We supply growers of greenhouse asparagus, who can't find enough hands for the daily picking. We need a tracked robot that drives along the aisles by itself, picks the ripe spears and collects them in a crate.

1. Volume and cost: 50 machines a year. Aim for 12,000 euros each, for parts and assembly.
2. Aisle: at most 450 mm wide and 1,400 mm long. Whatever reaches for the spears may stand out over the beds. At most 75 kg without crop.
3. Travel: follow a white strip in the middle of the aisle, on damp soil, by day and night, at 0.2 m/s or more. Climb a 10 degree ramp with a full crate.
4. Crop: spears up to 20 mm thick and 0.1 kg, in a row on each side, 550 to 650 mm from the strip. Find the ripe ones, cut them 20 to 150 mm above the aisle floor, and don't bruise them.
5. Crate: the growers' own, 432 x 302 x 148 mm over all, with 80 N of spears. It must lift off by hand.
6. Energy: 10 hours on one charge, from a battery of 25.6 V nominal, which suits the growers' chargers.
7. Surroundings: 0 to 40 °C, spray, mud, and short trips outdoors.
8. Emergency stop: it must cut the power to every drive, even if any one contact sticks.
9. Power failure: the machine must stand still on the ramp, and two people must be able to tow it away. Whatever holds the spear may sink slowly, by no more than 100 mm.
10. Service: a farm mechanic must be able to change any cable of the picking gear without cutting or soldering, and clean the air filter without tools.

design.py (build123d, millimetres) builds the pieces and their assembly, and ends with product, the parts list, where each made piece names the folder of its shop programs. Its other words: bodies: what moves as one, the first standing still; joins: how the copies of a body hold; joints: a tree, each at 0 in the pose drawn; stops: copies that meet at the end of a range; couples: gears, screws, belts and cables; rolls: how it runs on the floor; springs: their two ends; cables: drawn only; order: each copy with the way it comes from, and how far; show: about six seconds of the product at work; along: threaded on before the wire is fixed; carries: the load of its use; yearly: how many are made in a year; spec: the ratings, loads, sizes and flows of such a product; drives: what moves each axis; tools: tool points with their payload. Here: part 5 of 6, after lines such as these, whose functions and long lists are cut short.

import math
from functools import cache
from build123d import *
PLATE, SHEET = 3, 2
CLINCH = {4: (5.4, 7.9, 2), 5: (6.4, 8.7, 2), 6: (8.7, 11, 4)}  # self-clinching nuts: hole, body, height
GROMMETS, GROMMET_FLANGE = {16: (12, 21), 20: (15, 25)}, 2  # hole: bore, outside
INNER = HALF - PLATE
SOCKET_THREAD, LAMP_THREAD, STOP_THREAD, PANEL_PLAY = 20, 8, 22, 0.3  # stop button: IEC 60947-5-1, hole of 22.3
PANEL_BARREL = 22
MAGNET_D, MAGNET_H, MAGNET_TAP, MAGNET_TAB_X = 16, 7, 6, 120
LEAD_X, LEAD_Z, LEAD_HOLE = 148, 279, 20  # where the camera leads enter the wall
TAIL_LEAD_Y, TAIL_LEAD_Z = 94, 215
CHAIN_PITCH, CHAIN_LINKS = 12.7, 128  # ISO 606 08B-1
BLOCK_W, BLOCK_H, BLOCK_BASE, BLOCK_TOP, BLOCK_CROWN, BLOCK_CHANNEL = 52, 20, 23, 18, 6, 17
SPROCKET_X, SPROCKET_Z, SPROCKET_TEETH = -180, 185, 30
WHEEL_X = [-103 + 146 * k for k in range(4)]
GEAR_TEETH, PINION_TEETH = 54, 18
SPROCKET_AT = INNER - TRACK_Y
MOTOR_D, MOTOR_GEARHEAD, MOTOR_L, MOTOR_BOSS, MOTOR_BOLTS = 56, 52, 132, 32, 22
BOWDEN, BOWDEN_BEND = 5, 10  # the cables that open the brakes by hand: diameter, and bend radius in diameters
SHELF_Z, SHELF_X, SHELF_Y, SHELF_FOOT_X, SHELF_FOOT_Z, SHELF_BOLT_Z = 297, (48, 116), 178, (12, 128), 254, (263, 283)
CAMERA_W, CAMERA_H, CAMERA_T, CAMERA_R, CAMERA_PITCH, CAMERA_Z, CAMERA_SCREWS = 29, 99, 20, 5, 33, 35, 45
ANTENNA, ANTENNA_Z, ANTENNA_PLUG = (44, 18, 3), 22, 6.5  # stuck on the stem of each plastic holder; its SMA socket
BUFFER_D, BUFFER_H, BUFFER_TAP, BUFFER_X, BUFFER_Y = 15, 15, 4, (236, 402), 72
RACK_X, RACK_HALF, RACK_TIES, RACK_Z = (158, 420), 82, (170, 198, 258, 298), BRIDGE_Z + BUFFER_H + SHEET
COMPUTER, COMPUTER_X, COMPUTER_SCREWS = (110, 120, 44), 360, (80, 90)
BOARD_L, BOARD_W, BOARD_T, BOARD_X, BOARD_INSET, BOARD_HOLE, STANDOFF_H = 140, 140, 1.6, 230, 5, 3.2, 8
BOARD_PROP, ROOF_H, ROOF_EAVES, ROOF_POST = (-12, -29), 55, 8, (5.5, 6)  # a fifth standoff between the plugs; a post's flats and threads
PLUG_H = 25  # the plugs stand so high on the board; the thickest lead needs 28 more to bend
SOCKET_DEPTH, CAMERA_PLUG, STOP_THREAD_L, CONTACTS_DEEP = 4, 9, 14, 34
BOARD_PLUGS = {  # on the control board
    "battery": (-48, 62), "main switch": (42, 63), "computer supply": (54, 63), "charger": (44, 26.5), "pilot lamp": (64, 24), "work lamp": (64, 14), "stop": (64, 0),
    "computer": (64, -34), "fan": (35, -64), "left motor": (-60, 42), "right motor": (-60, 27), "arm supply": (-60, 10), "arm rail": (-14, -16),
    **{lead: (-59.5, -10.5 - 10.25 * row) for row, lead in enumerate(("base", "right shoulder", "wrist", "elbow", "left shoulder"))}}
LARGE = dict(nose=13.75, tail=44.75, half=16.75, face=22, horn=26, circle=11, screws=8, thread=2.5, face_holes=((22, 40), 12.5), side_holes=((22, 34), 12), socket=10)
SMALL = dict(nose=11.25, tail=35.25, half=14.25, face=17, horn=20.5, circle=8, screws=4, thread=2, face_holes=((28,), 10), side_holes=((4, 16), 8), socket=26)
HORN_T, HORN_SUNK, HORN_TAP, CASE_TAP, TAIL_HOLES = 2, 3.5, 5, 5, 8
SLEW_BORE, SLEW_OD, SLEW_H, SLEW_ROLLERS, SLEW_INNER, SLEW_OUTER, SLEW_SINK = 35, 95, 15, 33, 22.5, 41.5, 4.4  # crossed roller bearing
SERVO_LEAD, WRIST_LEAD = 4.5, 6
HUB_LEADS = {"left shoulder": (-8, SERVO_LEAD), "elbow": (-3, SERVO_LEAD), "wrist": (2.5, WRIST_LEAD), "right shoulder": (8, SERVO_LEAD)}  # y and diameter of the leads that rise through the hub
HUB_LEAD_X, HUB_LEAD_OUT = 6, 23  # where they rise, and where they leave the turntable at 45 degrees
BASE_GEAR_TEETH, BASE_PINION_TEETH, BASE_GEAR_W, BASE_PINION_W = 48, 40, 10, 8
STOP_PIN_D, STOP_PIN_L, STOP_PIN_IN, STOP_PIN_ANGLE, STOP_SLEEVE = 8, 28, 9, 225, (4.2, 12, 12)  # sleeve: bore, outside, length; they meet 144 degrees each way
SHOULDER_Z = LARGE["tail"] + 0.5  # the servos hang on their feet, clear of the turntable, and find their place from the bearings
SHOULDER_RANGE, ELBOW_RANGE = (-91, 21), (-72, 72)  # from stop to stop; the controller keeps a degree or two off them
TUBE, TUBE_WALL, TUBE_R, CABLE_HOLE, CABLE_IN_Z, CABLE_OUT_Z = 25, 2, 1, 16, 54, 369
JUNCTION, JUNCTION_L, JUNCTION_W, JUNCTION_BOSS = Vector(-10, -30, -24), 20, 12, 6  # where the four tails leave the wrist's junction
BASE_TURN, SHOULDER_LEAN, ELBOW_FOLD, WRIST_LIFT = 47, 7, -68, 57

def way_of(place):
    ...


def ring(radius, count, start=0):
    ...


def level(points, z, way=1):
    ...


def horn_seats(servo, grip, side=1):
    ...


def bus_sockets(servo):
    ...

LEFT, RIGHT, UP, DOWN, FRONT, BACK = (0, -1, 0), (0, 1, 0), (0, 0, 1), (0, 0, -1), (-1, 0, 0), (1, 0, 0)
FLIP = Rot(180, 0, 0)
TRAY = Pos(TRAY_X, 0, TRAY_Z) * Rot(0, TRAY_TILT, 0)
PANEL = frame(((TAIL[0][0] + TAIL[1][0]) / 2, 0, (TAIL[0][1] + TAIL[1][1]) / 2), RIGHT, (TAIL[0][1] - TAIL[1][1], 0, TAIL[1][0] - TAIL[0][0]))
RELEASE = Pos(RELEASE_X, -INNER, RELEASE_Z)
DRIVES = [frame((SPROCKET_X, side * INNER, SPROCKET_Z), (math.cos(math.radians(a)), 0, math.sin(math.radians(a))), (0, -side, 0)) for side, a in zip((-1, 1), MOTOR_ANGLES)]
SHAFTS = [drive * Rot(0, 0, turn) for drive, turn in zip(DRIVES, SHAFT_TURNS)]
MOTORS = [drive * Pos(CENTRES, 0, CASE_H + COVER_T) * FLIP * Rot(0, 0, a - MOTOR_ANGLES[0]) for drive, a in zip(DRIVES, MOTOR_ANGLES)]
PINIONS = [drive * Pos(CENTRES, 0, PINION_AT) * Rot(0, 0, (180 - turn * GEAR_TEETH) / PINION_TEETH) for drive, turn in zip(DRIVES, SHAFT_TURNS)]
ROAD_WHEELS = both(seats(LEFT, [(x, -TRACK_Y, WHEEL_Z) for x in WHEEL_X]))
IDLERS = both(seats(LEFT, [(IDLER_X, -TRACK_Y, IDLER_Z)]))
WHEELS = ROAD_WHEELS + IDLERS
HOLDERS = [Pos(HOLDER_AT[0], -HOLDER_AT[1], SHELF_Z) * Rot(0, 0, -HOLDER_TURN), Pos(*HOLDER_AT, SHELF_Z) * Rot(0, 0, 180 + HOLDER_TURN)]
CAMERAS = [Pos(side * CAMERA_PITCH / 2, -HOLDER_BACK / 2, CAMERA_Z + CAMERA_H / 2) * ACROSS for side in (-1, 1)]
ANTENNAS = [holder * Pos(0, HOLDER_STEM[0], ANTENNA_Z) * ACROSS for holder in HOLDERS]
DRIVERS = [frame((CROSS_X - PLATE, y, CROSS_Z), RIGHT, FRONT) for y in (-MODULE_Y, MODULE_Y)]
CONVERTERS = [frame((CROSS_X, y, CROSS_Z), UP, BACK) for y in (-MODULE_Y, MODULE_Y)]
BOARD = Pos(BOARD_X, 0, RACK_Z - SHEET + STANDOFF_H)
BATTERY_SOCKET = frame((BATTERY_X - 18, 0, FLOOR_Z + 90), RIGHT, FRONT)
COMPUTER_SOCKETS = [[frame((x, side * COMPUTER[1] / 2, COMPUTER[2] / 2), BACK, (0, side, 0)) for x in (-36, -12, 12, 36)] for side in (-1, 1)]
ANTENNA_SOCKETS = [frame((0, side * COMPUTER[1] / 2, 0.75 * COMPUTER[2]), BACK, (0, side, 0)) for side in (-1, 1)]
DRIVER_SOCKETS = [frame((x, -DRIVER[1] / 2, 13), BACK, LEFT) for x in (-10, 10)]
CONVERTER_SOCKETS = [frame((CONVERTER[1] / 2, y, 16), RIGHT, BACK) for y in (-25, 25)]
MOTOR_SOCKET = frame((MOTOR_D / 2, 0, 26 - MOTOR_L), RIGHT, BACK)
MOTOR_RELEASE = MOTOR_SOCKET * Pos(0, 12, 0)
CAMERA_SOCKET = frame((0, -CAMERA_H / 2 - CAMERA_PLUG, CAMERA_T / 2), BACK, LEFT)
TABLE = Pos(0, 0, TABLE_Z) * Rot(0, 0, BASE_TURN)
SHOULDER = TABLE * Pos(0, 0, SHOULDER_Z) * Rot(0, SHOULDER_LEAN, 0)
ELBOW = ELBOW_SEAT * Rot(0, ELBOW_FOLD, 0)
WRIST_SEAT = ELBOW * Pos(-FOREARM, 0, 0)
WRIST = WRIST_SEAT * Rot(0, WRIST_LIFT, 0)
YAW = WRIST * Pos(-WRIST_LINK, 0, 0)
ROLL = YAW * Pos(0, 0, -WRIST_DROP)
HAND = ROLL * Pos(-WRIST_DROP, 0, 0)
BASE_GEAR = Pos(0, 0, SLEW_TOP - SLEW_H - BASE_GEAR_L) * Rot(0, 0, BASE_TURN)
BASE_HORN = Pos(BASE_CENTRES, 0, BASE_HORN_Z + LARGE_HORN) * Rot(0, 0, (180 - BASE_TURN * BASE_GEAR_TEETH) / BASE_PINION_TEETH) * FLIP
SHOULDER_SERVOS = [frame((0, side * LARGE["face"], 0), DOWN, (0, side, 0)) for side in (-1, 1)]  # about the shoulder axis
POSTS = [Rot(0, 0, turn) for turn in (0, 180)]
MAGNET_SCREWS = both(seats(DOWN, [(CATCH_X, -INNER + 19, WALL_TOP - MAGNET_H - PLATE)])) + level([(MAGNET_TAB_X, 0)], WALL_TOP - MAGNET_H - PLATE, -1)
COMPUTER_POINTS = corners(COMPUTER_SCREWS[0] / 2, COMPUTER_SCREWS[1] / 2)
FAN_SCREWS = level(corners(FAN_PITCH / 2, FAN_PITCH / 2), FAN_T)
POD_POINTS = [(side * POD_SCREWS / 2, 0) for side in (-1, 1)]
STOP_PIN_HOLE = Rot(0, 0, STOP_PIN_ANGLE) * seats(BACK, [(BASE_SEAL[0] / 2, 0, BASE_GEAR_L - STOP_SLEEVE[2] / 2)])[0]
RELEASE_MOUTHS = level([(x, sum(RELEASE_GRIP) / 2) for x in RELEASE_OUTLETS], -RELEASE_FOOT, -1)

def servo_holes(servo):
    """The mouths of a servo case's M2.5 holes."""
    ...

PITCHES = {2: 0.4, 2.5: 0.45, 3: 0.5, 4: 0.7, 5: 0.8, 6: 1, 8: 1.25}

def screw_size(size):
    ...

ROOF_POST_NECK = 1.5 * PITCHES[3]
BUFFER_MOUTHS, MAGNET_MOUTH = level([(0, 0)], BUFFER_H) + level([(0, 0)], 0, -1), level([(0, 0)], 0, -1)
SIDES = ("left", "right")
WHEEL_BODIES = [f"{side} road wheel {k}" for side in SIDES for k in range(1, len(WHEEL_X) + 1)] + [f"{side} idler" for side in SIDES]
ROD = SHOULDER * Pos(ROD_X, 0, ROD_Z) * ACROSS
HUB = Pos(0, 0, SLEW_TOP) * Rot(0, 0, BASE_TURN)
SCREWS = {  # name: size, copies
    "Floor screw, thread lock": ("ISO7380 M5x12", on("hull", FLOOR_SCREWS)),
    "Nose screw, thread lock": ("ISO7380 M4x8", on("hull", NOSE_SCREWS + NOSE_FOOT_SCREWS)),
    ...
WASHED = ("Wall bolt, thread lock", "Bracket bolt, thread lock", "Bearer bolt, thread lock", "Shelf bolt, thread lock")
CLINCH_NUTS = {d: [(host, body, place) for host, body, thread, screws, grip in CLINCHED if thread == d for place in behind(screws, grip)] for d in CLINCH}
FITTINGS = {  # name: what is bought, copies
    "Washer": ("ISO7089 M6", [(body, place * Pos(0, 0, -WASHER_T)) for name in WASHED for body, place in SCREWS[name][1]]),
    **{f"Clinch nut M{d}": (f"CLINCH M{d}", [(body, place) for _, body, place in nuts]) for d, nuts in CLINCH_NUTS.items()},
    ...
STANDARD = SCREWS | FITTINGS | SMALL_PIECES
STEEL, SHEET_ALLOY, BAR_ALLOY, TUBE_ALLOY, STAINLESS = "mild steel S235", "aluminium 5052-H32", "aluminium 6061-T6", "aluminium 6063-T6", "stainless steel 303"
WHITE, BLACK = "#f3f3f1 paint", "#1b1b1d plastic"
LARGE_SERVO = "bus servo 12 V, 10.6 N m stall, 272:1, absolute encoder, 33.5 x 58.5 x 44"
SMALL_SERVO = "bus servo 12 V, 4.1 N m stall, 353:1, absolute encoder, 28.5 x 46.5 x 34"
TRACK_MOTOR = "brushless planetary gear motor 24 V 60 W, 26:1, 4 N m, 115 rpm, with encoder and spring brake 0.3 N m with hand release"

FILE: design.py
BRAKE_RELEASE = "over-centre hand lever for two Bowden cables, 80 long, 10 stroke"
SLEW_BEARING = "bolted crossed roller bearing 35 x 95 x 15, static 22.3 kN"
STOP_BUTTON = "emergency stop button 22 mm, 40 mm head, twist release, 2 NC contacts 24 V 3 A"
MAIN_SWITCH = "rectangular rocker switch 32 x 25, cut-out 30.2 x 22.2, 2-pole, 16 A"


def made(material, finish, *names):
    return {name: {"folder": name.lower().replace(" ", "_"), "material": material, "finish": finish} for name in names}


def bought(what, material, finish, grams, **more):
    return {"bought": what, "material": material, "finish": finish, "grams": grams, **more}


def threads(places, d, depth, male=False, pitch=None):
    return [{"male": male, "d": d, "pitch": pitch or PITCHES[d], "from": list(place.position), "to": list(place.position - way_of(place) * depth)} for place in places]


def horn_threads(servo, sides):
    return threads([place for side in sides for place in horn_seats(servo, 0, side)], servo["thread"], HORN_TAP)


PIECES = {
    **made(STEEL, WHITE, "Left wall", "Right wall", "Cross member", "Rear bulkhead", "Lid", "Lid catch", "Left rail", "Right rail", "Left tray arm", "Right tray arm",
           "Tray bearer", "Bolt pad", "Idler plate", "Idler guide", "Idler bracket", "Idler yoke"),
    **made(SHEET_ALLOY, WHITE, "Floor", "Nose cover", "Deck", "Rear panel", "Stop panel", "Tray", "Left guard", "Right guard",
           "Spring post", "Shoulder yoke", "Gusset", "Strap", "Elbow saddle", "Left cheek", "Right cheek", "Elbow fork"),
    **made("structural steel S355", WHITE, "Left camera shelf", "Right camera shelf"),
    **made(SHEET_ALLOY, "aluminium", "Battery bridge", "Electronics plate", "Board roof"),
    **made(SHEET_ALLOY, "anodised aluminium", "Wrist fork", "Servo bracket", "Jaw lever"),
    **made(STEEL, "#1b1b1d paint", "Servo foot"),
    **made(TUBE_ALLOY, WHITE, "Upper arm tube", "Forearm tube"),
    **made(BAR_ALLOY, WHITE, "Turntable", "Post block", "Fixed finger", "Rod eye", "Left bearing arm", "Right bearing arm"),
    **made(BAR_ALLOY, "aluminium", "Gear case", "Gear cover", "Base plate", "Pinion carrier", "Spring bobbin"),
    **made(BAR_ALLOY, "anodised aluminium", "Base hub"),
    **made(BAR_ALLOY, "black anodised aluminium", "Wrist plug"),
    **made(STAINLESS, "stainless steel", "Axle", "Idler axle", "Axle spacer", "Bearing spacer", "Idler spacer", "Sprocket shaft", "Post pin", "Spring rod", "Stop sleeve", "Pinion pin", "Trunnion"),
    **made("alloy steel 42CrMo4", "blackened steel", "Drive gear", "Drive pinion"),
    **made("steel C45", "blackened steel", "Base gear"),
    **made("brass C360", "brass", "Base pinion"),
    **made("acetal (POM)", "#24272b plastic", "Wheel", "Horn pilot"),
    **made("PA12", "#f3f3f1 plastic", "Camera holder", "Moving finger", "Filter box"),
    **made("stainless steel 304", "stainless steel", "Shoulder spring", "Elbow spring", "Large horn shim", "Small horn shim", "Saddle shim"),
    **made("stainless steel 420", "stainless steel", "Blade"),
    **made("foam", "black foam", "Battery pad", "Grip pad", "Filter mat", "Inlet mat"),
    **made("FR4", "green plastic", "Control board"),
    **{name: {"bought": size} for name, (size, _) in FITTINGS.items()},
    **{name: {"bought": size, "finish": "zinc steel"} for name, (size, _) in SCREWS.items()},
    **{name: {"bought": FITTINGS[name][0], "finish": WHITE} for name in ("Shelf stud", "Release stud")},  # their flush heads are coated with the sheet
    "Jack screw": {"bought": SCREWS["Jack screw"][0], "finish": "blackened steel"},
    "Axle bolt, thread lock": bought("hex flange bolt M6 x 16, class 8.8, black zinc plated, DIN 6921", "steel", "blackened steel", 7, threads=threads([Pos()], 6, 16, True)),
    "Key": bought(FITTINGS["Key"][0], "steel C45", "steel", 4),
    "Sprocket washer": bought(FITTINGS["Sprocket washer"][0], "steel", "zinc steel", 6),
    "Roof post": bought(FITTINGS["Roof post"][0], "brass", "brass", 12, threads=threads([Pos(0, 0, -ROOF_POST_NECK)], 3, ROOF_POST[1] - ROOF_POST_NECK, True) + threads([Pos(0, 0, ROOF_H)], 3, ROOF_POST[1])),
    "Rod clip": {"bought": FITTINGS["Rod clip"][0], "flexible": True},
    "Crate": bought("lattice harvest crate 432 x 302 x 148", "PP", "#4fc3ee plastic", 760),
    "Track": bought(f"roller chain 08B-1 with rubber blocks, {CHAIN_LINKS} pitches, {BLOCK_W} wide", "steel and rubber", "#2a2726 rubber", 2900),
    "Sprocket": bought(f"sprocket 08B-1, {SPROCKET_TEETH} teeth, bore 20, keyway 6", "steel C45", "blackened steel", 1420),
    "Track motor": bought(TRACK_MOTOR, "steel", "blackened steel", 1750, threads=threads(level(ring(MOTOR_BOLTS, 4, 45), 0), 5, 10)),
    "Track motor shaft": bought(TRACK_MOTOR, "steel C45", "steel", 30),
    "Shaft seal": bought("rotary shaft seal 24 x 40 x 7, type A", "rubber NBR", "black rubber", 9),
    "Base seal": bought("rotary shaft seal 55 x 72 x 8, type A", "rubber NBR", "black rubber", 22),
    "Slew bearing outer ring": bought(SLEW_BEARING, "bearing steel", "ground steel", 371),
    "Slew bearing inner ring": bought(SLEW_BEARING, "bearing steel", "ground steel", 249, threads=threads(level(ring(SLEW_INNER, 8), SLEW_H), 4, SLEW_H)),
    "Large servo": bought(LARGE_SERVO, "aluminium", BLACK, 150, threads=threads(servo_holes(LARGE), 2.5, CASE_TAP)),
    "Large servo horn": bought(LARGE_SERVO, "steel", "steel", 15, threads=horn_threads(LARGE, (1,))),
    "Elbow servo output": bought(LARGE_SERVO, "steel", "steel", 22, threads=horn_threads(LARGE, (1, -1))),
    "Small servo": bought(SMALL_SERVO, "aluminium", BLACK, 74, threads=threads(servo_holes(SMALL), 2.5, CASE_TAP)),
    "Small servo horn": bought(SMALL_SERVO, "steel", "steel", 8, threads=horn_threads(SMALL, (1,))),
    "Small servo output": bought(SMALL_SERVO, "steel", "steel", 12, threads=horn_threads(SMALL, (1, -1))),
    "Depth camera": bought("infrared depth and colour camera, USB 5 V 3 W, 99 x 29 x 20", "aluminium", "#121a45 plastic", 80,
                           threads=threads(level([(0, side * CAMERA_SCREWS / 2) for side in (-1, 1)], 0, -1), 3, 6)),
    "Line camera": bought("sealed USB camera 5 V 1 W", "aluminium", BLACK, 60, threads=threads(level(POD_POINTS, 0, -1), 3, 7)),
    "Work lamp": bought("sealed LED work lamp 24 V 5 W", "aluminium", BLACK, 70, threads=threads(level(POD_POINTS, 0, -1), 3, 7)),
    "Battery": bought("LiFePO4 battery 25.6 V 40 Ah, with protection board, thermistor and 40 A fuse", "ABS", "#2b2f36 plastic", 9800),
    "Vision computer": bought("fanless vision computer 12 V 30 W, with mobile modem and inertial sensor", "aluminium", "dark grey paint", 750, threads=threads(level(COMPUTER_POINTS, 0, -1), 4, 8)),
    "Antenna": bought("self-adhesive LTE antenna 44 x 18 x 3, waterproof, with 0.6 m of coaxial lead and SMA plug", "ABS", "#f3f3f1 plastic", 12),
    "Wrist junction": bought("moulded bus junction 12 V 10 A, one keyed socket, four plugged tails, with steel tab", "PA6", BLACK, 10),
    "Track driver": bought("brushless motor driver 24 V 8 A, CAN, with brake output", "aluminium", "dark grey paint", 150),
    "Converter": bought("DC-DC converter 24 V to 12 V 30 A", "aluminium", "aluminium", 290),
    "Fan": bought("axial fan 24 V 2 W, 50 x 50 x 15, 21 m3/h, with tacho lead", "PBT-GF30", BLACK, 28),
    "Buffer": bought("rubber buffer mount 15 x 15 M4, two tapped holes", "steel and rubber", "black rubber", 7, threads=threads(BUFFER_MOUTHS, 4, BUFFER_TAP)),
    "Pot magnet": bought("ferrite pot magnet 16 x 7, M4, 20 N", "steel", "zinc steel", 10, threads=threads(MAGNET_MOUTH, 4, MAGNET_TAP)),
    **{f"{name} grommet": bought(f"rubber grommet for a {hole} mm hole, {hole} x {GROMMETS[hole][0]}, {panel} mm panel", "rubber", "black rubber", grams, flexible=True)
       for name, hole, panel, grams in (("Hull", LEAD_HOLE, PLATE, 2), ("Tube", CABLE_HOLE, TUBE_WALL, 1.4), ("Root", CABLE_HOLE, TUBE_WALL, 1.4))},
    **{f"{name} bush": bought("flanged plastic bush 12 x 14 x 4", "acetal (POM)", BLACK, 0.5) for name in ("Saddle", "Fork")},
    "Hub seal": bought("non-setting butyl duct sealant", "rubber", "black rubber", 5),
    "Tail seal": bought("neutral silicone sealant", "silicone", "#f3f3f1 rubber", 3),
    "Deck seal": bought("self-adhesive closed-cell sponge tape 3 x 1.5, 240 long", "foam", "black foam", 0.2),
    "Panel seal": bought("self-adhesive closed-cell sponge tape 2 x 1.5, 380 long", "foam", "black foam", 0.2),
    "Edge trim": bought("edge trim for 3 mm sheet, 210 long", "rubber EPDM", "black rubber", 8),
    "Brake release": bought(BRAKE_RELEASE, "zinc", "zinc steel", 80),
    "Brake release lever": bought(BRAKE_RELEASE, "zinc", "#c0281e paint", 40),
    "Stop button": bought(STOP_BUTTON, "PA6", BLACK, 30, threads=threads([Pos()], STOP_THREAD, STOP_THREAD_L, True, 1.5)),
    "Stop button head": bought(STOP_BUTTON, "PA6", "#f4562c plastic", 14),
    "Stop nut": bought("panel nut M22 x 1.5", "brass", "nickel", 10, threads=threads([Pos(0, 0, 6)], STOP_THREAD, 6, False, 1.5)),
    "Main switch": bought(MAIN_SWITCH, "pa66", "#3a3d42 plastic", 11.6),
    "Main switch rocker": bought(MAIN_SWITCH, "pa66", BLACK, 3.9),
    "Pilot lamp": bought("panel indicator lamp 8 mm, LED, 24 V, green", "PC", "#25c48a plastic", 4, threads=threads([Pos()], LAMP_THREAD, PANEL_BARREL, True, 0.75)),
    "Lamp nut": bought("panel nut M8 x 0.75", "brass", "nickel", 1, threads=threads([Pos(0, 0, 2)], LAMP_THREAD, 2, False, 0.75)),
    "Charge socket": bought("keyed panel socket, 3 female contacts, 60 V 15 A", "zinc", "nickel", 35, threads=threads([Pos()], SOCKET_THREAD, PANEL_BARREL, True, 1)),
    "Socket nut": bought("panel nut M20 x 1", "brass", "nickel", 4, threads=threads([Pos(0, 0, 3)], SOCKET_THREAD, 3, False, 1)),
}


# ================================================================ bodies and joins
def named(name, *numbers):
    return [f"{name}-{number}" for number in numbers or (1,)]


def span(first, count):
    return range(first, first + count)


def each(*names):
    return [f"{name}-1" for name in names]


BODIES = {
    "hull": [],
    **{f"{side} sprocket": [f"{name}-{k}" for name in ("Sprocket", "Sprocket shaft", "Drive gear")] for k, side in enumerate(SIDES, 1)},
    **{f"{side} pinion": [f"{name}-{k}" for name in ("Drive pinion", "Track motor shaft")] for k, side in enumerate(SIDES, 1)},
    **{body: named("Wheel", k) for k, body in enumerate(WHEEL_BODIES, 1)},
    "base pinion": each("Base pinion", "Large servo horn"),
    "turntable": each("Slew bearing inner ring", "Base gear", "Base hub", "Hub seal", "Turntable") + named("Large servo", 2, 3) + named("Servo foot", 1, 2, 3, 4)
                 + named("Spring post", 1, 2) + named("Post block", 1, 2) + named("Post pin", 1, 2) + named("Shoulder spring", 1, 2),
    "upper arm": each("Shoulder yoke", "Upper arm tube", "Spring rod", "Elbow saddle", "Left cheek", "Right cheek", "Left bearing arm", "Right bearing arm")
                 + named("Gusset", 1, 2) + named("Rod eye", 1, 2) + named("Large servo horn", 2, 3) + named("Large servo", 4) + named("Spring bobbin", 1, 2)
                 + named("Elbow spring", 1, 2) + named("Strap", 1, 2) + ["Tube grommet-2", "Root grommet-1", "Saddle bush-1"],
    "forearm": each("Elbow servo output", "Elbow fork", "Forearm tube", "Wrist plug", "Wrist fork", "Small servo output", "Tube grommet", "Fork bush")
               + named("Spring bobbin", 3, 4) + named("Strap", 3, 4),
    "wrist": named("Small servo", 1, 2) + each("Servo bracket", "Wrist junction"),
    "wrist yaw": named("Small servo horn", 1) + named("Servo bracket", 2) + named("Small servo", 3),
    "hand": named("Small servo horn", 2) + named("Servo bracket", 3) + named("Small servo", 4) + ["Fixed finger-1", "Grip pad-2", "Blade-2"],
    "jaw": named("Small servo output", 2) + each("Jaw lever", "Moving finger", "Grip pad", "Blade"),
}
for part, (_, its_copies) in STANDARD.items():
    for number, (carrier, _) in enumerate(its_copies, 1):
        BODIES[carrier].append(f"{part}-{number}")


def joined(how, name, *hosts):
    """Joins the copies of a piece, in their order, each to its host."""
    return [[f"{name}-{number}", host, how] for number, host in enumerate(hosts, 1)]


def twice(copies):
    return [copy for copy in copies for _ in range(2)]


JOINS = [
    # TIG fillet welds
    *[[a, b, "weld"] for a, b in (("Shoulder yoke-1", "Upper arm tube-1"), ("Elbow saddle-1", "Upper arm tube-1"), ("Elbow fork-1", "Forearm tube-1"))],
    *joined("weld", "Gusset", *twice(["Upper arm tube-1"])), *joined("weld", "Gusset", *twice(["Shoulder yoke-1"])),
    *joined("weld", "Rod eye", *twice(["Gusset-2"])), *joined("weld", "Rod eye", *twice(["Shoulder yoke-1"])),
    *joined("weld", "Strap", *twice(each("Upper arm tube", "Forearm tube"))), *joined("weld", "Strap", *twice(each("Elbow saddle", "Elbow fork"))),
    *[join for d, nuts in CLINCH_NUTS.items() for join in joined("press", f"Clinch nut M{d}", *[host for host, _, _ in nuts])],
    *joined("press", "Shelf stud", "Left camera shelf-1", "Right camera shelf-1"),
    *joined("press", "Release stud", *twice(["Left wall-1"])),
    # The knurled inserts are melted in, not pressed cold
    *joined("press", "Insert", *["Moving finger-1"] * 4),
    *joined("press", "Holder insert", *twice(twice(named("Camera holder", 1, 2)))),
    *joined("press", "Fan insert", *["Filter box-1"] * len(FAN_SCREWS)),
    *joined("press", "Standoff", *["Electronics plate-1"] * 5),
    *joined("press", "Dowel", *twice(named("Gear case", 1, 2) + ["Pinion carrier-1"])),
    *joined("press", "Pinion pin", "Pinion carrier-1"),
    *joined("press", "Saddle bush", "Elbow saddle-1"),
    *joined("press", "Fork bush", "Elbow fork-1"),
    *joined("press", "Stop pin", "Base gear-1"),
    *joined("press", "Shoulder stop pin", *named("Post block", 1, 2)),
    *joined("press", "Pivot bearing outer ring", *named("Post block", 1, 2), *each("Left bearing arm", "Right bearing arm")),
    *joined("press", "Pinion bearing outer ring", "Base pinion-1"),
    *joined("press", "Horn pilot", *twice(named("Small servo output", 1, 2)), *named("Small servo horn", 1, 2)),
    *joined("press", "Wheel bearing outer ring", *twice(named("Wheel", *span(1, len(WHEELS))))),
    *joined("press", "Outer shaft bearing outer ring", *named("Gear case", 1, 2)),
    *joined("press", "Outer shaft bearing inner ring", *named("Sprocket shaft", 1, 2)),
    *joined("press", "Inner shaft bearing inner ring", *named("Sprocket shaft", 1, 2)),
    *joined("press", "Shaft seal", *named("Gear case", 1, 2)),
    *joined("press", "Base seal", "Base plate-1"),
    *joined("clamp", "Edge trim", "Cross member-1"),
    *joined("snap", "Main switch", "Rear panel-1"),
    *joined("glue", "Hub seal", "Turntable-1"),
    *joined("glue", "Deck seal", "Deck-1"),
    *joined("glue", "Panel seal", "Rear panel-1"),
    *joined("glue", "Tail seal", "Rear bulkhead-1"),
    *joined("glue", "Filter mat", "Deck-1", "Deck-1"),
    *joined("glue", "Antenna", *named("Camera holder", 1, 2)),
    *joined("glue", "Battery pad", "Battery bridge-1"),
    *joined("glue", "Grip pad", "Moving finger-1", "Fixed finger-1"),
    *joined("magnet", "Pot magnet", *["Lid-1"] * len(MAGNET_SCREWS)),
    *joined("rests", "Crate", "Tray-1"),
    *joined("rests", "Inlet mat", "Filter box-1"),
]


# ================================================================ axes
def hinge(name, base, moves, place, axis=None, limits=None, zero=0):
    """limits count from the arm's straight pose; zero is the parked angle."""
    way = (place * Pos(axis or UP)).position - place.position
    joint = {"name": name, "type": "hinge", "on": base, "moves": moves, "at": list(place.position), "axis": list(way)}
    return joint | ({"range": [limit - zero for limit in limits]} if limits else {})


JOINTS = [
    *[hinge(f"{side} track", "hull", f"{side} sprocket", Pos((shaft * Pos(0, 0, SPROCKET_AT)).position), LEFT) for side, shaft in zip(SIDES, SHAFTS)],
    *[hinge(f"{side} motor", "hull", f"{side} pinion", Pos(pinion.position), LEFT) for side, pinion in zip(SIDES, PINIONS)],
    *[hinge(body, "hull", body, Pos(wheel.position), LEFT) for body, wheel in zip(WHEEL_BODIES, WHEELS)],
    # The controller's limits; the base meets its stops 9 degrees beyond them
    hinge("base", "hull", "turntable", HUB, UP, (-135, 135), BASE_TURN),
    hinge("base servo", "hull", "base pinion", Pos(BASE_HORN.position)),
    hinge("shoulder", "turntable", "upper arm", SHOULDER, RIGHT, SHOULDER_RANGE, SHOULDER_LEAN),
    hinge("elbow", "upper arm", "forearm", ELBOW, RIGHT, ELBOW_RANGE, ELBOW_FOLD),
    hinge("wrist pitch", "forearm", "wrist", WRIST, RIGHT, (-100, 100), WRIST_LIFT),
    hinge("wrist yaw", "wrist", "wrist yaw", YAW, UP, (-90, 90)),
    hinge("wrist roll", "wrist yaw", "hand", ROLL, FRONT, (-100, 100)),
    hinge("grip", "hand", "jaw", HAND, UP, (0, 42)),
]
STOPS = [
    *[{"joint": "shoulder", "at": limit - SHOULDER_LEAN, "between": ["Shoulder yoke-1", "Shoulder stop pin-1"]} for limit in SHOULDER_RANGE],
    *[{"joint": "elbow", "at": limit - ELBOW_FOLD, "between": ["Spring bobbin-3", "Left bearing arm-1"]} for limit in ELBOW_RANGE],
]
COUPLES = [
    *[{"follows": f"{side} motor", "drive": f"{side} track", "ratio": -GEAR_TEETH / PINION_TEETH, "between": [f"Drive pinion-{k}", f"Drive gear-{k}"]} for k, side in enumerate(SIDES, 1)],
    *[{"follows": body, "drive": f"{body.split()[0]} track", "between": [f"Wheel-{k}", f"Sprocket-{SIDES.index(body.split()[0]) + 1}"], "belt": f"Track-{SIDES.index(body.split()[0]) + 1}"}
      for k, body in enumerate(WHEEL_BODIES, 1)],
    {"follows": "base servo", "drive": "base", "ratio": -BASE_GEAR_TEETH / BASE_PINION_TEETH, "between": ["Base pinion-1", "Base gear-1"]},
]


def servo_drive(joint, by, stall, rpm, gain=1):
    """A servo that works in short moves is rated at a third of its stall torque; gain is the number of servos, or the gear stage after one."""
    return {"joint": joint, "by": by, "rated": round(stall * gain / 3, 1), "peak": round(stall * gain, 1), "speed": 6 * rpm}


DRIVES_RATED = [
    *[{"joint": f"{side} track", "by": [f"Track motor-{k}", f"Track motor shaft-{k}"], "rated": 11.5, "peak": 23, "speed": 230, "brake": True} for k, side in enumerate(SIDES, 1)],
    servo_drive("base", ["Large servo-1", "Large servo horn-1"], 10.6, 25, 1.15),
    servo_drive("shoulder", ["Large servo-2", "Large servo horn-2"], 10.6, 30, 2),
    servo_drive("elbow", ["Large servo-4", "Elbow servo output-1"], 10.6, 30),
    servo_drive("wrist pitch", ["Small servo-1", "Small servo output-1"], 4.1, 46),
    servo_drive("wrist yaw", ["Small servo-2", "Small servo horn-1"], 4.1, 46),
    servo_drive("wrist roll", ["Small servo-3", "Small servo horn-2"], 4.1, 46),
    servo_drive("grip", ["Small servo-4", "Small servo output-2"], 4.1, 46),
]


# ================================================================ order of assembly
def put(copies, way=None, travel=30, at=Pos()):
    """One step; way is given in the frame at."""
    step = {"put": [copies] if isinstance(copies, str) else copies}
    return [step | ({"from": list((at * Pos(way)).position - at.position), "travel": travel} if way else {})]


def group(name, way, travel, *steps, at=Pos()):
    """What is built on the bench, and then brought in as one."""
    return [{"group": name, "steps": sum(steps, [])}] + put(f"@{name}", way, travel, at)


def fit(name, *numbers):
    """Standard parts along their own axes; those that come from one side go in one step."""
    size, copies = STANDARD[name]
    ways = {}
    for number in numbers or span(1, len(copies)):
        ways.setdefault(tuple(round(v, 6) + 0 for v in way_of(copies[number - 1][1])), []).append(f"{name}-{number}")
    return [step for way, names in ways.items() for step in put(names, way, screw_size(size)[1] + 1 if name in SCREWS else 9)]


def clinched(host):
    """A sheet piece, with its nuts pressed in."""
    numbers = {d: [number for number, nut in enumerate(nuts, 1) if nut[0] == host] for d, nuts in CLINCH_NUTS.items()}
    return put(host) + [step for d in CLINCH if numbers[d] for step in fit(f"Clinch nut M{d}", *numbers[d])]


def bolt(name, *numbers):
    """Bolts with their washers."""
    before = sum(len(SCREWS[other][1]) for other in WASHED[:WASHED.index(name)])
    numbers = numbers or span(1, len(SCREWS[name][1]))
    return fit("Washer", *[before + number for number in numbers]) + fit(name, *numbers)


def rings(name, number):
    return [f"{name} inner ring-{number}", f"{name} outer ring-{number}"]


def drive_steps(k):
    """A whole drive, built on the bench: the bearing goes on the shaft first, and the cover with its motor last."""
    side, drive = SIDES[k - 1], DRIVES[k - 1]
    motor = group(f"{side} motor", UP, 40, put([f"Track motor-{k}", f"Track motor shaft-{k}"]), put(f"Drive pinion-{k}", DOWN, 30, drive), fit("Pinion screw, thread lock", k), at=drive)
    return sum([
        put(f"Gear case-{k}"), fit("Dowel", 2 * k - 1, 2 * k),
        group(f"{side} shaft", UP, 90, put(f"Sprocket shaft-{k}"), put(rings("Outer shaft bearing", k), DOWN, 70, drive), at=drive),
        fit("Key", 2 * k), put(f"Drive gear-{k}", UP, 35, drive), put(rings("Inner shaft bearing", k), UP, 15, drive), put(f"Shaft seal-{k}", DOWN, 55, drive),
        group(f"{side} gear cover", UP, 35, put(f"Gear cover-{k}"), motor, fit("Motor screw, thread lock", *span(4 * k - 3, 4)), at=drive)], [])


def wall_steps(k, wall):
    side, drive = SIDES[k - 1], DRIVES[k - 1]
    return sum([
        clinched(wall), *[fit("Release stud"), put(each("Brake release", "Brake release lever"), RIGHT, 15), fit("Release nut")] * (k == 1), group(f"{side} drive", UP, 70, drive_steps(k), at=drive),
        fit("Case screw, thread lock", 2 * k - 1, 2 * k), put(f"Hull grommet-{k}", DOWN, 10, drive),
        group(f"{side} catch", UP, 20, put(f"Lid catch-{k}"), put(f"Pot magnet-{k}", UP, 10), fit("Magnet screw, thread lock", k), at=drive),
        fit("Catch screw, thread lock", *span(3 * k - 2, 3))], [])


def wheel_steps(k):
    wheel = WHEELS[k - 1]
    return put(f"Wheel-{k}") + put(rings("Wheel bearing", 2 * k - 1), DOWN, 15, wheel) + put(f"Bearing spacer-{k}", UP, 40, wheel) + put(rings("Wheel bearing", 2 * k), UP, 15, wheel)


def track_steps(k):
    side, out, idler, count = SIDES[k - 1], (LEFT, RIGHT)[k - 1], len(ROAD_WHEELS) + k, len(WHEEL_X)
    road = span(count * (k - 1) + 1, count)
    return sum([
        put(f"{side.title()} tray arm-1", out, 70), fit("Tray arm screw, thread lock", 2 * k - 1, 2 * k),
        fit("Key", 2 * k - 1), put(f"Sprocket-{k}", out), fit("Sprocket washer", k), fit("Sprocket screw, thread lock", k),
        put(named("Axle spacer", *road), out, 60), *[group(WHEEL_BODIES[n - 1], out, 50, wheel_steps(n)) for n in road], fit("Axle bolt, thread lock", *road),
        put(f"Idler plate-{k}", out), put(f"Idler axle-{k}", out), put(f"Idler guide-{k}", out, 65), fit("Guide screw, thread lock", 2 * k - 1, 2 * k),
        group(f"{side} idler", out, 70, wheel_steps(idler), put(f"Idler spacer-{2 * k - 1}", DOWN, 10, IDLERS[k - 1]), put(f"Idler spacer-{2 * k}", out, 10), put(f"Idler yoke-{k}", FRONT, 80)), fit("Idler washer", k),
        [{"put": [f"Track-{k}"], "in_place": "opened"}],
        group(f"{side} idler bracket", out, 70, clinched(f"Idler bracket-{k}")), bolt("Bracket bolt, thread lock", *span(4 * k - 3, 4)), fit("Jack nut", k), fit("Jack screw", k), fit("Axle bolt, thread lock", idler),
        put(f"{side.title()} guard-1", out, 70), fit("Guard screw, thread lock", 2 * k - 1, 2 * k)], [])


def camera_steps(k):
    """The shelf is let down between track and wall, and its stud pushed home."""
    side, holder, out = SIDES[k - 1], HOLDERS[k - 1], (LEFT, RIGHT)[k - 1]
    unit = sum([put(f"Camera holder-{k}"), fit("Holder insert", *span(4 * k - 3, 4)), put(f"Antenna-{k}", LEFT, 25, holder),
                put(named("Depth camera", 2 * k - 1, 2 * k), LEFT, 25, holder), fit("Camera screw", *span(4 * k - 3, 4)),
                group(f"{side} shelf", DOWN, 30, put(f"{side.title()} camera shelf-1"), put(f"Shelf stud-{k}", out, 18)), fit("Holder screw, thread lock", *span(4 * k - 3, 4))], [])
    return sum([[{"group": f"{side} cameras", "steps": unit}, {"put": [f"@{side} cameras"], "path": [list(Vector(out) * 14), [0, 0, 15], list(Vector(out) * 45)]}],
                bolt("Shelf bolt, thread lock", 2 * k - 1, 2 * k), put(f"Shelf nut-{k}", (RIGHT, LEFT)[k - 1], 35)], [])


HULL_ORDER = [
    clinched("Floor-1"), put(each("Line camera", "Work lamp"), DOWN), fit("Pod screw, thread lock"),
    group("left side", LEFT, 220, wall_steps(1, "Left wall-1")),
    group("cross member", RIGHT, 240, clinched("Cross member-1"), put("Edge trim-1", UP, 10), put(named("Track driver", 1, 2), FRONT, 40), put(named("Converter", 1, 2), BACK), fit("Module screw, thread lock")),
    group("bulkhead", BACK, 90, clinched("Rear bulkhead-1"), put(named("Hull grommet", 3, 4), FRONT, 10)), bolt("Wall bolt, thread lock", 1, 2, 3, 4),
    group("right side", RIGHT, 220, wall_steps(2, "Right wall-1")), bolt("Wall bolt, thread lock", 5, 6, 7, 8),
    group("undercarriage", DOWN, 40, put("Left rail-1"), put(named("Axle", 1, 2, 3, 4), RIGHT, 70), put("Right rail-1", RIGHT, 90)), fit("Floor screw, thread lock"),
    group("rear panel", BACK, 90, clinched("Rear panel-1"), put(each("Main switch", "Main switch rocker"), UP, 30, PANEL),
          put(each("Pilot lamp", "Charge socket"), UP, 25, PANEL), put(each("Lamp nut", "Socket nut"), DOWN, 22, PANEL),
          put("Panel seal-1", RIGHT, 10)),
    group("stop panel", BACK, 90, clinched("Stop panel-1"), put(each("Stop button", "Stop button head"), UP, 38, PANEL), put("Stop nut-1", DOWN, 34, PANEL)),
    fit("Panel screw, thread lock"), [{"put": ["Tail seal-1"], "in_place": "poured"}], put("Nose cover-1", UP, 200), fit("Nose screw, thread lock"),
    track_steps(1), track_steps(2),
    [{"put": ["Battery-1"], "path": [[-6, 0, 0], [0, 0, 240]]}],
    group("filter box", FRONT, 20, put("Filter box-1"), fit("Fan insert"), put("Fan-1", FRONT, 20), fit("Fan screw, thread lock")), fit("Filter box screw, thread lock"),
    group("battery bridge", UP, 240,
          put("Battery bridge-1"), put(named("Buffer", 1, 2, 3, 4), UP), fit("Buffer screw, thread lock", 1, 2, 3, 4), put("Battery pad-1", DOWN),
          group("electronics", UP, 70, put("Electronics plate-1"), fit("Standoff"), put("Vision computer-1", UP), fit("Computer screw, thread lock")),
          fit("Buffer screw, thread lock", 5, 6, 7, 8), put("Control board-1", UP), fit("Board screw", 1), fit("Roof post")),
    fit("Bridge screw, thread lock"),
]
# The base servo's screws are tightened last, when the carrier's pin has found the pinion its place.
BASE_ORDER = [
    group("arm base", UP, 120,
          put("Base plate-1"), put("Base seal-1", UP, 10), put(rings("Slew bearing", 1), DOWN), fit("Slew screw, thread lock"), fit("Stop sleeve"), fit("Stop sleeve screw, thread lock"),
          group("base gear", DOWN, 60, put("Base gear-1"), put("Stop pin-1", UP, STOP_PIN_IN + 2, BASE_GEAR * STOP_PIN_HOLE)), fit("Base gear screw, thread lock"),
          group("base servo", DOWN, 60, put("Base pinion-1"), put(rings("Pinion bearing", 1), UP, 10), put(["Large servo-1", "Large servo horn-1"], UP, 10), fit("Base pinion screw, thread lock")),
          group("carrier", DOWN, 30, put("Pinion carrier-1"), put("Pinion pin-1", UP, 12), fit("Dowel", 5, 6)), fit("Carrier screw, thread lock"), fit("Base servo screw, thread lock"),
          group("deck", UP, 30, put("Deck-1"), put("Pot magnet-3", UP, 10), fit("Magnet screw, thread lock", 3), put(named("Filter mat", 1, 2), BACK, 10), put("Deck seal-1", FRONT, 10)),
          fit("Base screw, thread lock"), put("Base hub-1", UP), put("Turntable-1", UP), fit("Turntable screw, thread lock")),
    fit("Deck screw, thread lock"),
    group("shoulder servos", UP, 30, put(["Large servo-2", "Large servo horn-2"]), put(["Large servo-3", "Large servo horn-3"], RIGHT, 30, TABLE),
          put(named("Servo foot", 1, 2), BACK, 30, TABLE), put(named("Servo foot", 3, 4), FRONT, 30, TABLE), fit("Shoulder servo screw, thread lock")),
    fit("Foot screw, thread lock"),
]
WRIST_STEPS = [
    put(["Small servo-2", "Small servo horn-1"]), put("Servo bracket-1", BACK, 20, WRIST), fit("Small servo screw, thread lock", *span(1, 4)),
    put(["Small servo-1", "Small servo output-1"], BACK, 20, WRIST), fit("Small servo screw, thread lock", *span(5, 3)),
    put("Wrist junction-1", LEFT, 15, WRIST), fit("Junction screw, thread lock"),
    fit("Horn pilot", 5), put("Servo bracket-2", DOWN, 20, YAW), fit("Small horn screw, thread lock", *span(9, 4)),
    put(["Small servo-3", "Small servo horn-2"], DOWN, 20, YAW), fit("Small servo screw, thread lock", *span(8, 4)),
    fit("Horn pilot", 6), put("Servo bracket-3", FRONT, 20, HAND), fit("Small horn screw, thread lock", *span(13, 4)),
    put(["Small servo-4", "Small servo output-2"], FRONT, 20, HAND), fit("Small servo screw, thread lock", *span(12, 4)),
    group("fixed finger", RIGHT, 30, put("Fixed finger-1"), put("Grip pad-2", LEFT, 15, HAND), put("Blade-2", DOWN, 10, HAND), fit("Blade screw, thread lock", 3, 4), at=HAND),
    fit("Fixed finger screw, thread lock"),
    group("jaw", LEFT, 40, put("Moving finger-1"), fit("Insert"), put("Grip pad-1", RIGHT, 15, HAND), put("Blade-1", DOWN, 10, HAND), fit("Blade screw, thread lock", 1, 2),
          put("Jaw lever-1", LEFT, 40, HAND), fit("Moving finger screw, thread lock"), at=HAND),
    put(named("Small horn shim", 3, 4), RIGHT, 30, HAND), fit("Horn pilot", 3, 4), fit("Small horn screw, thread lock", *span(17, 8)),
]

# The four springs are stretched and hooked over their pins, not pushed in straight
# The screws of the shoulder servos and of their feet are drawn tight last, when the bearings carry the springs' pull.
ARM_ORDER = [
    group("upper arm", UP, 50,
          put("Shoulder yoke-1"), put("Upper arm tube-1", UP, 20, SHOULDER), put("Gusset-1", BACK, 20, SHOULDER), put("Gusset-2", FRONT, 20, SHOULDER), put(named("Rod eye", 1, 2), FRONT, 20, SHOULDER),
          put("Elbow saddle-1", UP, 20, SHOULDER), put("Strap-1", LEFT, 10, SHOULDER), put("Strap-2", RIGHT, 10, SHOULDER),
          put("Root grommet-1", BACK, 10, SHOULDER), put("Tube grommet-2", FRONT, 10, SHOULDER), put("Saddle bush-1", UP, 10, SHOULDER),
          put("Spring rod-1", UP, 115, ROD), put(named("Rod clip", 1, 2), UP, 15, SHOULDER), at=SHOULDER),
    put(named("Large horn shim", 1, 2), BACK, 40, SHOULDER), fit("Trunnion", 1, 2), fit("Shoulder horn screw, thread lock"),
    *[group(f"{side} post", LEFT, 20, put(f"Spring post-{k}"), put(f"Post pin-{k}", RIGHT, 20, TABLE * post), fit("Post pin screw, thread lock", k),
            group(f"{side} post block", RIGHT, 35, put(f"Post block-{k}"), put(rings("Pivot bearing", k), RIGHT, 10, TABLE * post), put(f"Shoulder stop pin-{k}", RIGHT, 13, TABLE * post), at=TABLE * post),
            fit("Post screw, thread lock", *span(6 * k - 5, 6)), at=TABLE * post)
      for k, (side, post) in enumerate(zip(SIDES, POSTS), 1)],
    fit("Post block screw, thread lock"), put(named("Shoulder spring", 1, 2), FRONT, 40, TABLE),
    group("forearm", FRONT, 45,
          clinched("Elbow fork-1"), put("Forearm tube-1", FRONT, 20, ELBOW), put("Strap-3", LEFT, 10, ELBOW), put("Strap-4", RIGHT, 10, ELBOW),
          put("Spring bobbin-3", LEFT, 10, ELBOW), put("Spring bobbin-4", RIGHT, 10, ELBOW),
          fit("Bobbin screw, thread lock", 3, 4), put("Tube grommet-1", UP, 10, ELBOW), put("Fork bush-1", BACK, 10, ELBOW), put("Wrist plug-1", FRONT, 25, ELBOW), fit("Plug screw, thread lock"),
          put("Wrist fork-1", FRONT, 10, ELBOW), fit("Wrist fork screw, thread lock"), put(["Large servo-4", "Elbow servo output-1"], UP, 45, SHOULDER),
          put(named("Large horn shim", 3, 4), UP, 35, SHOULDER), fit("Trunnion", 3, 4), fit("Elbow horn screw, thread lock"), at=SHOULDER),
    put(named("Saddle shim", 1, 2), UP, 40, SHOULDER),
    *[group(f"{side} cheek", out, 20, clinched(f"{side.title()} cheek-1"), put(f"Spring bobbin-{k}", out, 10, SHOULDER), fit("Bobbin screw, thread lock", k), at=SHOULDER)
      + group(f"{side} bearing arm", out, 35, put(f"{side.title()} bearing arm-1"), put(rings("Pivot bearing", 2 + k), inward, 15, SHOULDER), at=SHOULDER)
      for k, (side, out, inward) in enumerate(zip(SIDES, (LEFT, RIGHT), (RIGHT, LEFT)), 1)],
    fit("Elbow servo screw, thread lock"), put(named("Elbow spring", 1, 2), FRONT, 40, SHOULDER),
    group("wrist and hand", FRONT, 40, *WRIST_STEPS, at=WRIST),
    put(named("Small horn shim", 1, 2), DOWN, 30, WRIST_SEAT), fit("Horn pilot", 1, 2), fit("Small horn screw, thread lock", *span(1, 8)),
    [{"put": ["Hub seal-1"], "in_place": "poured"}],
]
FINISH_ORDER = [
    camera_steps(1), camera_steps(2),
    *[group(f"bearer {k}", UP, 30, clinched(f"Tray bearer-{k}"), at=TRAY) for k in (1, 2)],
    fit("Bolt pad"), bolt("Bearer bolt, thread lock"), put("Tray-1", UP, 30), fit("Tray screw, thread lock"), put("Crate-1", UP, 60),
    put("Board roof-1", UP, 20), fit("Board screw", 2, 3, 4, 5), put("Inlet mat-1", UP, 95), put("Lid-1", UP, 20),
]


CABLE_BEND = 3  # diameters
ARCH_Z = BOARD.position.Z + BOARD_T + PLUG_H + CABLE_BEND * 8  # the harness arches over the board; its leads rise straight out of their plugs
DUCT_Z, SIDE_Y = 230, 98  # it crosses the cross member and runs beside the battery
PAIR = 2.8  # how far off a hole's middle two cables lie that share it
LOOP_X, LOOP_Z = -85, 150  # the arm's leads hang in a free loop, 430 long, which takes the base's twist at 310 degrees a metre


def cable(d, *runs, bend=CABLE_BEND):
    """A run is a body, a frame and the corners that the cable rounds there; from one run to the next it hangs free."""
    through, radius = [], bend * d
    for body, at, corner_points in runs:
        points = [(at * Pos(point)).position for point in corner_points]
        ways = [(b - a).normalized() for a, b in zip(points, points[1:])]
        stops = [(points[0], ways[0])]
        for corner, before, after in zip(points[1:], ways, ways[1:]):
            turn = math.radians(before.get_angle(after))
            start, inward, count = corner - before * radius * math.tan(turn / 2), (after - before * math.cos(turn)).normalized(), math.ceil(turn / 0.8)
            stops += [(start + (before * math.sin(a) + inward * (1 - math.cos(a))) * radius, before * math.cos(a) + inward * math.sin(a)) for a in (turn * k / count for k in range(count + 1))]
        through += [[body, list(point), list(way)] for point, way in stops + [(points[-1], ways[-1])]]
    return {"d": d, "finish": "black rubber", "through": through}


def in_hull(*points):
    return "hull", Pos(), points


def out_of(socket, straight=25):
    """A socket's floor and the first corner in front of it."""
    return [socket.position - way_of(socket) * SOCKET_DEPTH, socket.position + way_of(socket) * straight]


def into(socket, straight=25):
    return out_of(socket, straight)[::-1]


def off_board(plug):
    pad = (BOARD * Pos(*BOARD_PLUGS[plug], BOARD_T)).position
    return [pad, (pad.X, pad.Y, ARCH_Z)]


def down_to(socket, x):
    """From the arch down in front of the battery, and over to a socket on the cross member."""
    return [(x, socket.position.Y, ARCH_Z), (x, socket.position.Y, DUCT_Z), *into(socket, DUCT_Z - socket.position.Z)]


def to_computer(side, number, reach):
    socket = Pos(COMPUTER_X, 0, RACK_Z) * COMPUTER_SOCKETS[side > 0][number]
    return into(socket, reach - COMPUTER[1] / 2)


def to_tail(plug, d, side, lift, place, deep):
    """From the board through the bulkhead to the back of a panel device."""
    z, device = TAIL_LEAD_Z + lift, place * Pos(0, 0, -deep) * FLIP
    return cable(d, in_hull(*off_board(plug), (BOARD_X + 38 + 4 * lift, side * (SIDE_Y + 10), ARCH_Z), (330 + 4 * lift, side * TAIL_LEAD_Y, z), (505 - 2 * lift, side * TAIL_LEAD_Y, z),
                            device.position + way_of(device) * 4 * d, device.position))


def sleeve_way(side, shift=0):
    """From the shelf's outer corner down into the wall."""
    return [(x + shift, side * (y + shift * (y > 180)), z) for x, y, z in ((108, 195, SHELF_Z + 7), (LEAD_X - 12, 196, SHELF_Z + 1), (LEAD_X, 166, LEAD_Z), (LEAD_X, INNER - 4, LEAD_Z))]


def camera_lead(side, number):
    plug, way = HOLDERS[side > 0] * CAMERAS[number if side < 0 else 1 - number] * CAMERA_SOCKET, sleeve_way(side, 2.3 * (1 - 2 * number))
    inside = 90 + 6 * number
    return cable(4.5, in_hull(plug.position, plug.position + way_of(plug) * 17, ((80, side * 192, SHELF_Z + 9), (104, side * 190, SHELF_Z + 7))[number], *way[1:3], (way[2][0], side * inside, LEAD_Z),
                              (200, side * inside, RACK_Z + COMPUTER[2] / 2), *to_computer(side, 2 + number, inside)))


def antenna_lead(side):
    """From the antenna's rear end into the camera leads' sleeve, and on to the modem."""
    end, socket = ANTENNAS[side > 0] * Pos(-side * ANTENNA[0] / 2, 0, ANTENNA[2] / 2), Pos(COMPUTER_X, 0, RACK_Z) * ANTENNA_SOCKETS[side > 0]
    way, inside = [(x, y, z + PAIR) for x, y, z in sleeve_way(side)], 86
    return cable(3, in_hull(end.position, (end * Pos(-side * 14, 0, 0)).position, (116, side * 195, SHELF_Z + 8), *way[1:3], (LEAD_X, side * inside, way[2][2]),
                            (200, side * inside, socket.position.Z), *into(socket, inside - COMPUTER[1] / 2)))


def release_cable(k):
    """From the lever along the left wall, and across to a motor's brake."""
    mouth, z = RELEASE * RELEASE_MOUTHS[1 - k], DUCT_Z + 6 * (k + 1)
    return cable(BOWDEN, in_hull(*out_of(mouth, mouth.position.Z - z), (-20, mouth.position.Y, z), *into(MOTORS[k] * MOTOR_RELEASE, 45)), bend=BOWDEN_BEND)


def arm_lead(plug, rise, onward, *runs):
    """From the board round the free loop, up the hollow hub and out of the turntable's slot."""
    y, d = HUB_LEADS[plug]
    return cable(d, in_hull(*off_board(plug), (120, y - 4, ARCH_Z), (120, y - 4, DUCT_Z - 1), (LOOP_X, y + 34, DUCT_Z - 1), (LOOP_X, y, LOOP_Z), (0, y, LOOP_Z), (0, y, LOOP_Z + 50)),
                 ("turntable", TABLE, [(HUB_LEAD_X, y, -30), (HUB_LEAD_X, y, HUB_LEAD_X - HUB_LEAD_OUT), (HUB_LEAD_OUT + rise, y, rise), *onward]), *runs)


def shoulder_lead(k):
    socket = Pos(0, 0, SHOULDER_Z) * SHOULDER_SERVOS[k] * bus_sockets(LARGE)[1 - k]
    return arm_lead(f"{SIDES[k]} shoulder", 5, into(socket, 43))


def over_the_shoulder(plug, onward, *runs):
    """A loop of 185 over the shoulder, and up the upper arm."""
    y = HUB_LEADS[plug][0]
    return arm_lead(plug, 63, [(84, y, 117), (48, y, 100)], ("upper arm", SHOULDER, [(24, y, CABLE_IN_Z), (-5, y, CABLE_IN_Z), (-5, y, CABLE_IN_Z + 60), *onward]), *runs)


def wrist_tail(offset, corner_points, *end):
    """From the wrist's junction to one of the small servos."""
    return cable(SERVO_LEAD, ("wrist", WRIST, [JUNCTION + Vector(0, *offset), *corner_points]), *end)


# Rails:  battery 25.6 V, 40 Ah, 40 A -> 30 A fuse -> 24 V rail, 27.8 A with every motor at its peak.
#         24 V rail -> two stop relays in series, 30 A each -> drive rail: two track drivers (6 A at the motors' peak torque, 10 A fuses)
#         and the arm's converter (12 V, 30 A; it draws 13.7 A with all servos stalled, 20 A fuse).
#         24 V rail -> 5 A fuse -> main switch -> switched rail: the stop loop, both lamps, the fan, 3.3 V for the board's logic, and the second converter,
#         which gives 12 V to the computer (30 W); that feeds five cameras with 5 V over USB. Switching off drops both relays.
# Charge: the socket is dead until the charger's pilot contact closes a relay; that joins it to the 24 V rail through a 7.5 A fuse, and opens the stop loop.
# Tracks: each driver has power and CAN in one lead (2 x 1.5 mm2 and a pair); a motor lead carries phases, encoder and brake, which closes without power.
# Arm:    12 V and RS-485, 26.8 A with all servos stalled, over 2 x 4 mm2 from the converter. Each large servo (4.4 A at stall) has its own 7.5 A fuse and 2 x 0.5 mm2;
#         the four small ones (2.3 A each) share a 10 A fuse and 2 x 1 mm2 up to the wrist's junction, from which each has its own tail of 2 x 0.5 mm2.
#         No servo's socket carries another's current. Each servo has its own driver and absolute encoder. Each of the five leads has a plug at both ends and no branch:
#         it is threaded from the hull with its small plug first, through bores of 12 and more, and can be drawn out alone.
# Stop:   each of the button's two closed contacts feeds one stop relay's coil. The controller reads the rail after each relay, and does not start if one has stuck.
#         A third relay charges the drive rail through 6.8 ohm before they close; when it drops, it shorts the arm's rail through 0.82 ohm and a 2 A PTC fuse.
#         Both stop relays' coils return over that same changeover contact, so they can't be in while the short is on. The controller reads the contact and the 12 V rail.
#         The servos have no brakes, and the short only damps them. Parked and along the picking path the springs leave about as much as the gears' friction holds;
#         from a pose high and far out the arm sinks slowly until the springs take it, or a stop does. The hand droops at the wrist.
# Towing: the lever under the lid opens both track brakes through Bowden cables, with no power.
# Radio:  the computer's modem has an antenna outside the hull on each camera holder.
# Lamps:  the pilot lamp and the fan lie on the switched rail, the work lamp on a transistor of the board.
# Loops:  a loop over a joint is tied at its two ends only; its corners show how it lies in the parked pose.
CABLES = [
    cable(8, in_hull(*off_board("battery"), (136, 40, ARCH_Z), *into(BATTERY_SOCKET, 53))),
    cable(6, in_hull(*off_board("right motor"), *down_to(DRIVERS[0] * DRIVER_SOCKETS[0], 126))),
    cable(6, in_hull(*off_board("left motor"), *down_to(DRIVERS[1] * DRIVER_SOCKETS[1], 126))),
    cable(6, in_hull(*out_of(DRIVERS[0] * DRIVER_SOCKETS[1]), (-40, -44, DUCT_Z), (-90, -44, 262), *into(MOTORS[1] * MOTOR_SOCKET, 30))),
    cable(6, in_hull(*out_of(DRIVERS[1] * DRIVER_SOCKETS[0]), (-40, 44, DUCT_Z), *into(MOTORS[0] * MOTOR_SOCKET, 30))),
    cable(6, in_hull(*off_board("arm supply"), *down_to(CONVERTERS[0] * CONVERTER_SOCKETS[0], 138))),
    cable(8, in_hull(*off_board("arm rail"), *down_to(CONVERTERS[0] * CONVERTER_SOCKETS[1], 138))),
    cable(4, in_hull(*off_board("computer supply"), *down_to(CONVERTERS[1] * CONVERTER_SOCKETS[0], 138))),
    cable(4, in_hull(*out_of(CONVERTERS[1] * CONVERTER_SOCKETS[1], 26), (150, 27, DUCT_Z), (150, 78, RACK_Z + COMPUTER[2] / 2), *to_computer(1, 0, 78))),
